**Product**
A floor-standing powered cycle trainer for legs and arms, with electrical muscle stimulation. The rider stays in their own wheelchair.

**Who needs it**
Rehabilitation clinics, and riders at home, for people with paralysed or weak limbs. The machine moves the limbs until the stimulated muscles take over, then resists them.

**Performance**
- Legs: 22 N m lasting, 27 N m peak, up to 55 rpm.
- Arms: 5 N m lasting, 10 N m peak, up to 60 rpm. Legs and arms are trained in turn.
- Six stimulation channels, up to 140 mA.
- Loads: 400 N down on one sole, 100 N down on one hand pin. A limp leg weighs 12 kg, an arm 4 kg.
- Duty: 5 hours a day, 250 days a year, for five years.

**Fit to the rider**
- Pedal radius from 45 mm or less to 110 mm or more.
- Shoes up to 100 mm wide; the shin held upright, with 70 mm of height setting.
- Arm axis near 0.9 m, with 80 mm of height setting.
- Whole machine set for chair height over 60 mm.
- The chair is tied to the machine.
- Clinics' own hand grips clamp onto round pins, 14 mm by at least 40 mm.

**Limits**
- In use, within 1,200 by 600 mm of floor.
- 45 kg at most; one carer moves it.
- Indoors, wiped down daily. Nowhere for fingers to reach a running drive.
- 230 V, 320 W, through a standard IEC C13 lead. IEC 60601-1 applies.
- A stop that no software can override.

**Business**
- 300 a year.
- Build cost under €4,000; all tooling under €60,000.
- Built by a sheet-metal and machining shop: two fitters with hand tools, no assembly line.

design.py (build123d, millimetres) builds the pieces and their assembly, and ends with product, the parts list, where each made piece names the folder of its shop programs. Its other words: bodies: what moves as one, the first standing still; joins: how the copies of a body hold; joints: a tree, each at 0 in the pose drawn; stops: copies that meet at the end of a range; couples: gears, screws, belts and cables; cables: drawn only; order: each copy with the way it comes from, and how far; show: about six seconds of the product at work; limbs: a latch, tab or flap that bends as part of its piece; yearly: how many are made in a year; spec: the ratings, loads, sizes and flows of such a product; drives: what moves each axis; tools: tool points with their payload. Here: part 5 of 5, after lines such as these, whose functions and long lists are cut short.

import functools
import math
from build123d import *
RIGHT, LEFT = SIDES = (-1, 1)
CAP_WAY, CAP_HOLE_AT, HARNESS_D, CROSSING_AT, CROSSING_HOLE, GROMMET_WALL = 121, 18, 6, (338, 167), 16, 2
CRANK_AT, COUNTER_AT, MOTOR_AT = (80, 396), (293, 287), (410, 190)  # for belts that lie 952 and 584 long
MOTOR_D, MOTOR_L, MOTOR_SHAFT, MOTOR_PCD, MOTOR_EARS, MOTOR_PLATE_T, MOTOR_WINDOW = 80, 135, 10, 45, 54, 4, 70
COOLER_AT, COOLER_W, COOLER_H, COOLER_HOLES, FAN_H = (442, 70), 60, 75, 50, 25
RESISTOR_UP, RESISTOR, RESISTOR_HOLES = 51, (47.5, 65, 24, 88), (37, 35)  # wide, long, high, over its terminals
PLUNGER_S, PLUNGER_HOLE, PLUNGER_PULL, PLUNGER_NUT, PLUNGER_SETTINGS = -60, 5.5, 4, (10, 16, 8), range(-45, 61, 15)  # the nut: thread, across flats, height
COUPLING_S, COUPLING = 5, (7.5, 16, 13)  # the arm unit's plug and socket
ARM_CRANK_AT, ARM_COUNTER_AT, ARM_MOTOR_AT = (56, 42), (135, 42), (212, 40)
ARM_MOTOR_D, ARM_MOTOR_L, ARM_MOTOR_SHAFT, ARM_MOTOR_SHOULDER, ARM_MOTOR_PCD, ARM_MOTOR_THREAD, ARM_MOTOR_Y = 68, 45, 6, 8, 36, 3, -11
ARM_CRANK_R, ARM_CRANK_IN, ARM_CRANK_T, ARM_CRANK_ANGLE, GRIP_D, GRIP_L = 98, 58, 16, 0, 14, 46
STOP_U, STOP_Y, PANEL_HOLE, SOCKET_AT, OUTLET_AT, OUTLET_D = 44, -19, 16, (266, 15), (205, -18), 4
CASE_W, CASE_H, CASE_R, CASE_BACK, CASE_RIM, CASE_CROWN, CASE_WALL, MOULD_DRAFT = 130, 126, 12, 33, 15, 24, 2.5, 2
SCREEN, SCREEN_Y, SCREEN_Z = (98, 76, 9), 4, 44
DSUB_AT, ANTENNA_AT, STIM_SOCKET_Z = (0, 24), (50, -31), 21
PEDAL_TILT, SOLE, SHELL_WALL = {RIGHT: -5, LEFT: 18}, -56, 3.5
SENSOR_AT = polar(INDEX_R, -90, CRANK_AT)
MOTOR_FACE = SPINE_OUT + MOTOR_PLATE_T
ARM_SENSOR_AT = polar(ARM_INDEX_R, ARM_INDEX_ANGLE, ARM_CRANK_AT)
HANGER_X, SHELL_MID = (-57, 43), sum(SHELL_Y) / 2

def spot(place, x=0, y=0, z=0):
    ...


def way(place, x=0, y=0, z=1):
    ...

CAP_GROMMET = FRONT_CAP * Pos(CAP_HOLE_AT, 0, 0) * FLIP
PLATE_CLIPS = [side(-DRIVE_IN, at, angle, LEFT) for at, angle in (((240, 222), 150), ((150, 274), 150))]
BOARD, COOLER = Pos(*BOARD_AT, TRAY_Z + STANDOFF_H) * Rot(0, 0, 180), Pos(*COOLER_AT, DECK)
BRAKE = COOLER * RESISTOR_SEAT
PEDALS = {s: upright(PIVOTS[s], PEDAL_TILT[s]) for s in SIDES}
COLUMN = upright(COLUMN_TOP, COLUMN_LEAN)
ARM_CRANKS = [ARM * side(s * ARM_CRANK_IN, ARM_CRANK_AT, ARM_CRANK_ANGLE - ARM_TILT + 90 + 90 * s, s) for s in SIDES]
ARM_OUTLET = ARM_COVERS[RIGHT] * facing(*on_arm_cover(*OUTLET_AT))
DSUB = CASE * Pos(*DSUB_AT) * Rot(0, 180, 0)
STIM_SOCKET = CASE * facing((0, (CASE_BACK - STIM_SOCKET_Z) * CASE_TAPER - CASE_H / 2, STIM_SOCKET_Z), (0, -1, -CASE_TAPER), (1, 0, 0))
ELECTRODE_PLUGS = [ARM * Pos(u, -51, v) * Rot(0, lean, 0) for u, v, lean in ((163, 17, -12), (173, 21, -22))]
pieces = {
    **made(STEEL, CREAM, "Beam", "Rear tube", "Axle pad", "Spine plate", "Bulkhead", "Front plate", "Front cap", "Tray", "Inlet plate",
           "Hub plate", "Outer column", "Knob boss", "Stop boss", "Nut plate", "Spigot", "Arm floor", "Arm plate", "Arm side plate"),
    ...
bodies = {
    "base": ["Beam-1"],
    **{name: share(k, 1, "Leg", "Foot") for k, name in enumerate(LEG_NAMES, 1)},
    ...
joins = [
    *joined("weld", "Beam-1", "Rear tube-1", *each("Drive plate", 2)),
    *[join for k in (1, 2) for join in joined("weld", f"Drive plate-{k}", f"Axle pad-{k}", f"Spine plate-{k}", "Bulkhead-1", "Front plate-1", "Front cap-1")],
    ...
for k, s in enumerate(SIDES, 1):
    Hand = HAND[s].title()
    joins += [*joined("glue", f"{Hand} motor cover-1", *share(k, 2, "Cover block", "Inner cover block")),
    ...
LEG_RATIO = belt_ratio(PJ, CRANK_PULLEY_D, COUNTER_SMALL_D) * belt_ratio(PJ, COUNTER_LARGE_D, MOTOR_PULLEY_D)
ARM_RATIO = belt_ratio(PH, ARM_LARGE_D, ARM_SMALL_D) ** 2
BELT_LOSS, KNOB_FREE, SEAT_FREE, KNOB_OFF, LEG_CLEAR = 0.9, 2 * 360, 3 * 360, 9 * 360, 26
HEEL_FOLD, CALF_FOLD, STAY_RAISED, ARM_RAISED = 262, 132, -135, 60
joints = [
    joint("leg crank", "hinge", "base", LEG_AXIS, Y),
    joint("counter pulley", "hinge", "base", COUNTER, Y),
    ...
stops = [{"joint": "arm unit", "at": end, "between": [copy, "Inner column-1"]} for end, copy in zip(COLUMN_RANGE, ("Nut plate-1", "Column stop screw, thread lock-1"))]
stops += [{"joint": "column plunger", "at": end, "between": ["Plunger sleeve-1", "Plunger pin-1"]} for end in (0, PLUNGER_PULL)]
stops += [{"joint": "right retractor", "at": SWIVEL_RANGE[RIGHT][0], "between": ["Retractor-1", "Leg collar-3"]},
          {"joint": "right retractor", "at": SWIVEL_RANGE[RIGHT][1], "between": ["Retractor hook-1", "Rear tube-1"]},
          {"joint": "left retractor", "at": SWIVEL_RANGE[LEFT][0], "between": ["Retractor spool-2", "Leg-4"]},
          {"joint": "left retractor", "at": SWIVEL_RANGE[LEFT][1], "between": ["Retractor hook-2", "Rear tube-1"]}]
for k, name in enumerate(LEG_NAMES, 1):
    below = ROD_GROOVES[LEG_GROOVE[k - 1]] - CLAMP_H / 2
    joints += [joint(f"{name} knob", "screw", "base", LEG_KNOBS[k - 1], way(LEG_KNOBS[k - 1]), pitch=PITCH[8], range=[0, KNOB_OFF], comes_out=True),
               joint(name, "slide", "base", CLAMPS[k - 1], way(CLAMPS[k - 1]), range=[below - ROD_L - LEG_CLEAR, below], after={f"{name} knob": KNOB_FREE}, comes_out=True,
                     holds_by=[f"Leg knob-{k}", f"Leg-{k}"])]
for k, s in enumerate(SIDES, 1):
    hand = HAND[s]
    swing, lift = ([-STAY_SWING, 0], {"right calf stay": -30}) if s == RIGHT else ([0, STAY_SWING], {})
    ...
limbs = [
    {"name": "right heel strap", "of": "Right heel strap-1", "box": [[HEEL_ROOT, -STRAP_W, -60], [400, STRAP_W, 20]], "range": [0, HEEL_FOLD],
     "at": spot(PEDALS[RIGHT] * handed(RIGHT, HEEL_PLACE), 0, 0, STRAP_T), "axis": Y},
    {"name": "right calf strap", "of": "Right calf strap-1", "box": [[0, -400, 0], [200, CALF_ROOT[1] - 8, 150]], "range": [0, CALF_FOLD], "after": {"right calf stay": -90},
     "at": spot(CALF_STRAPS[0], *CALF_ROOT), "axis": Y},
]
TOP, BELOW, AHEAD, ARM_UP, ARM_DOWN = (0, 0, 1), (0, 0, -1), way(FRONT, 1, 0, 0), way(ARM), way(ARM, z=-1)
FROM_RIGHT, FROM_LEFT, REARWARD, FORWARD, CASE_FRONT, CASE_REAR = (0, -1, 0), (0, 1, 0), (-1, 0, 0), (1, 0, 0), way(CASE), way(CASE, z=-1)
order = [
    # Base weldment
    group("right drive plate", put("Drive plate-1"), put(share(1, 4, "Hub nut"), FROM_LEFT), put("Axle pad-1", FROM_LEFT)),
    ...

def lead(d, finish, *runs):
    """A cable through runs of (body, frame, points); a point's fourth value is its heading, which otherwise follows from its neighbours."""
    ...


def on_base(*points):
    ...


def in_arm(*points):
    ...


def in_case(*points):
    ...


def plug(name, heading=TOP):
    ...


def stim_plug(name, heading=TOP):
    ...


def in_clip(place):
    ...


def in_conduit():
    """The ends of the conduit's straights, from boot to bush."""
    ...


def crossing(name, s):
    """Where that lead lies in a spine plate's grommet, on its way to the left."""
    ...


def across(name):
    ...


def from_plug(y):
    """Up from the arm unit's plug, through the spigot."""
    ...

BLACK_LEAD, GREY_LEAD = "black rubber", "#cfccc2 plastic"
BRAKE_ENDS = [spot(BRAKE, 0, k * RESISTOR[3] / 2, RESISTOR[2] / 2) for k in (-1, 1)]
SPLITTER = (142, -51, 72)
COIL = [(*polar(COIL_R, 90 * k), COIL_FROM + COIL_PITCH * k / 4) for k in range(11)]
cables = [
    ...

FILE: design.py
    lead(2, BLACK_LEAD, on_base(plug("brake"), (329, -98, 154), (335, -60, 160), *across("brake return"), (348, 58, 164), (364, 98, 168), (390, 128, 168), (420, 140, 164), (464, 140, 164), (*BRAKE_ENDS[1], FROM_RIGHT))),
    lead(2, BLACK_LEAD, on_base(plug("cooling"), (331, -68, 153), *across("thermal switch"), (350, 44, 168), (372, 60, 186), (396, 92, 196), (418, 124, 186), (*spot(BRAKE, 0, -8, RESISTOR[2] + 3), FORWARD))),
    lead(2, BLACK_LEAD, on_base(plug("cooling"), (334, -68, 152), *across("fan"), (353, 42, 168), (372, 48, 186), (*spot(COOLER, -COOLER_W / 2, -18, COOLER_H + FAN_H / 2), FORWARD))),
    lead(3, BLACK_LEAD, on_base(plug("sensors"), (340, -112, 158), (358, -160, 178), (MOTOR_AT[0] - 22, -MOTOR_FACE - MOTOR_L - 7, MOTOR_AT[1], FORWARD))),
    lead(3, BLACK_LEAD, on_base(plug("sensors"), (325, -80, 158), crossing("index", RIGHT), (318, -14, 178), *map(in_clip, PLATE_CLIPS), (SENSOR_AT[0] + 9, -10, SENSOR_AT[1], REARWARD))),
    lead(3, BLACK_LEAD, on_base(plug("arm supply"), (336, -120, 158), (342, -70, 168), crossing("arm", RIGHT))),
    lead(HARNESS_D, BLACK_LEAD, on_base(plug("arm signals"), (331, -52, 158), crossing("arm", RIGHT), (352, -2, 167), (380, 8, 164), (420, 8, 166), (456, 2, 194), (*spot(CAP_GROMMET), way(CAP_GROMMET)),
                                        (494, 0, 240), *in_conduit()),
         ("base", COLUMN, [(0, 2, -204, TOP), *COIL[:6]]), ("arm unit", COLUMN, [*COIL[6:], (0, 0, COUPLING_S - COUPLING[2], TOP)])),
    lead(4, BLACK_LEAD, from_plug(4.5), in_arm((149, 8, 19), (164, 17, 29), (ARM_MOTOR_AT[0] - ARM_MOTOR_D / 2, 22, ARM_MOTOR_AT[1] - 4, FORWARD))),
    lead(3, BLACK_LEAD, in_arm((*spot(Pos(ARM_MOTOR_AT[0], 30, ARM_MOTOR_AT[1]) * Rot(0, -30, 0), -ARM_MOTOR_D / 2), (-0.87, 0, -0.5)), (160, 30, 13), (125, 29, 12), (ARM_SENSOR_AT[0] + 9, 27, ARM_SENSOR_AT[1], REARWARD))),
    lead(3, BLACK_LEAD, from_plug(0), in_arm((130, -3, 17), (96, -7, 44), (74, -14, 68), (STOP_U + 7, STOP_Y, 76, REARWARD))),
    lead(3, BLACK_LEAD, in_arm((STOP_U + 6, STOP_Y + 5, 82, FORWARD), (100, -4, 84), (160, 6, 80), (205, 16, 78), (238, 15, 69), (SOCKET_AT[0] - 9, SOCKET_AT[1], 58))),
    lead(4, BLACK_LEAD, from_plug(-4.5), in_arm((149, -4, 18), (166, -3, 38), (177, -6, 62), (196, -16, 71)), ("arm unit", ARM_OUTLET, [(0, 0, -1, TOP)]),
         in_arm((214, -30, 98), (226, -44, 84), (240, -48, 66), (262, -48, 47), (296, -48, 26), (326, -40, 25), (345, -32, 49), (336, -28, 90), (326, -24, 142), (330, -20, 207), (316, -18, 232), (284, -14, 266)),
         ("controller", DSUB, [(0, -30, 62), (0, 0, 38, BELOW)])),
    lead(1.5, GREY_LEAD, in_case((DSUB_AT[0] + 8, DSUB_AT[1] + 2.5, 9, (0, 1, 0)), (24, 48, 8), (29, 57, 16), (27, 55, 29), stim_plug("data", BELOW))),
    lead(4, GREY_LEAD, in_case(stim_plug("screen"), (-16, 38, 30), (-16, 28, SCREEN_Z - SCREEN[2], TOP))),
    lead(1.5, GREY_LEAD, in_case((0, 12 - CASE_H / 2, STIM_SOCKET_Z + 3, (0, 1, 0.3)), (0, -45, 30), stim_plug("electrodes", BELOW))),
    lead(1.5, GREY_LEAD, in_case((*ANTENNA_AT, 8, TOP), (54, -30, 22), (60.7, -22, 30), (60.7, -8, 30), (57, 14, 31), (50, 30, 30), (42, 32, SCREEN_Z - SCREEN[2], TOP))),  # along the wall, clear of the patient's side
    lead(7, BLACK_LEAD, ("controller", STIM_SOCKET, [(0, 0, 31, TOP)]),
         in_arm((160, 0, 172), (143, 5, 138), (116, 11, 114), (83, 17, 105), (47, 24, 105), (16, 18, 102), (14, -2, 120), (42, -9, 137), (71, -15, 147), (97, -22, 145), (118, -26, 132), (137, -28, 110),
                (162, -30, 97), (200, -31, 91), (232, -24, 92), (247, 0, 100), (230, 24, 106), (193, 24, 109), (154, 14, 121), (115, -2, 129), (80, -20, 125), (62, -40, 112), (66, -50, 92), (88, -52, 77),
                (115, -51, 72), (*SPLITTER, FORWARD))),
    *[lead(4, BLACK_LEAD, in_arm((*SPLITTER, FORWARD), (157 + 6 * k, -51, 54)), ("arm unit", place, [(0, 0, 0, BELOW)])) for k, place in enumerate(ELECTRODE_PLUGS)],
]

product = {
    "name": "FES rehabilitation cycle ergometer for legs and arms",
    "yearly": 300,
    "pieces": pieces,
    "bodies": bodies,
    "joins": joins,
    "joints": joints,
    "stops": stops,
    "limbs": limbs,
    "couples": [
        {"follows": "counter pulley", "drive": "leg crank", "between": ["Counter pulley-1", "Crank pulley-1"], "belt": "Crank belt-1"},
        {"follows": "leg rotor", "drive": "counter pulley", "between": ["Motor pulley-1", "Counter pulley-1"], "belt": "Motor belt-1"},
        {"follows": "arm countershaft", "drive": "arm crank", "between": ["Arm countershaft-1", "Arm pulley-1"], "belt": "Arm crank belt-1"},
        {"follows": "arm rotor", "drive": "arm countershaft", "between": ["Arm motor pulley-1", "Arm pulley-2"], "belt": "Arm motor belt-1"},
    ],
    "drives": [
        {"joint": "leg crank", "by": ["Leg motor stator-1", "Leg motor rotor-1"], "rated": round(0.55 * LEG_RATIO * BELT_LOSS), "peak": 27, "speed": 330},
        {"joint": "arm crank", "by": ["Arm motor stator-1", "Arm motor rotor-1"], "rated": round(0.25 * ARM_RATIO * BELT_LOSS), "peak": 10, "speed": 360},
    ],
    "tools": [{"on": "Right foot shell-1", "at": spot(PEDALS[RIGHT], 0, -SHELL_MID, SOLE), "payload_kg": 12},
              {"on": "Grip pin-1", "at": spot(ARM_CRANKS[0], ARM_CRANK_R, 0, ARM_CRANK_T + GRIP_L / 2), "payload_kg": 4}],
    "cables": cables,
    "order": order,
    "show": [{"move": {"column plunger": PLUNGER_PULL}, "seconds": 0.3},
             {"move": {"right calf stay": STAY_RAISED, "right calf strap": CALF_FOLD, "right heel strap": HEEL_FOLD, "left calf stay": 40, "arm unit": ARM_RAISED}, "seconds": 1.5},
             {"move": {"column plunger": 0}, "seconds": 0.3},
             {"move": {"leg crank": 720, "right pedal": -720, "left pedal": -720, "arm crank": 720}, "seconds": 4.5, "steady": True}],
    "spec": {"grams": 39000, "volts": 230, "watts": 320,
             "loads": [{"on": "Right foot shell-1", "newtons": 400, "way": list(BELOW), "at": spot(PEDALS[RIGHT], 0, -SHELL_MID, SOLE)},
                       {"on": "Grip pin-1", "newtons": 100, "way": list(BELOW), "at": spot(ARM_CRANKS[0], ARM_CRANK_R, 0, ARM_CRANK_T + GRIP_L / 2)}]},
}
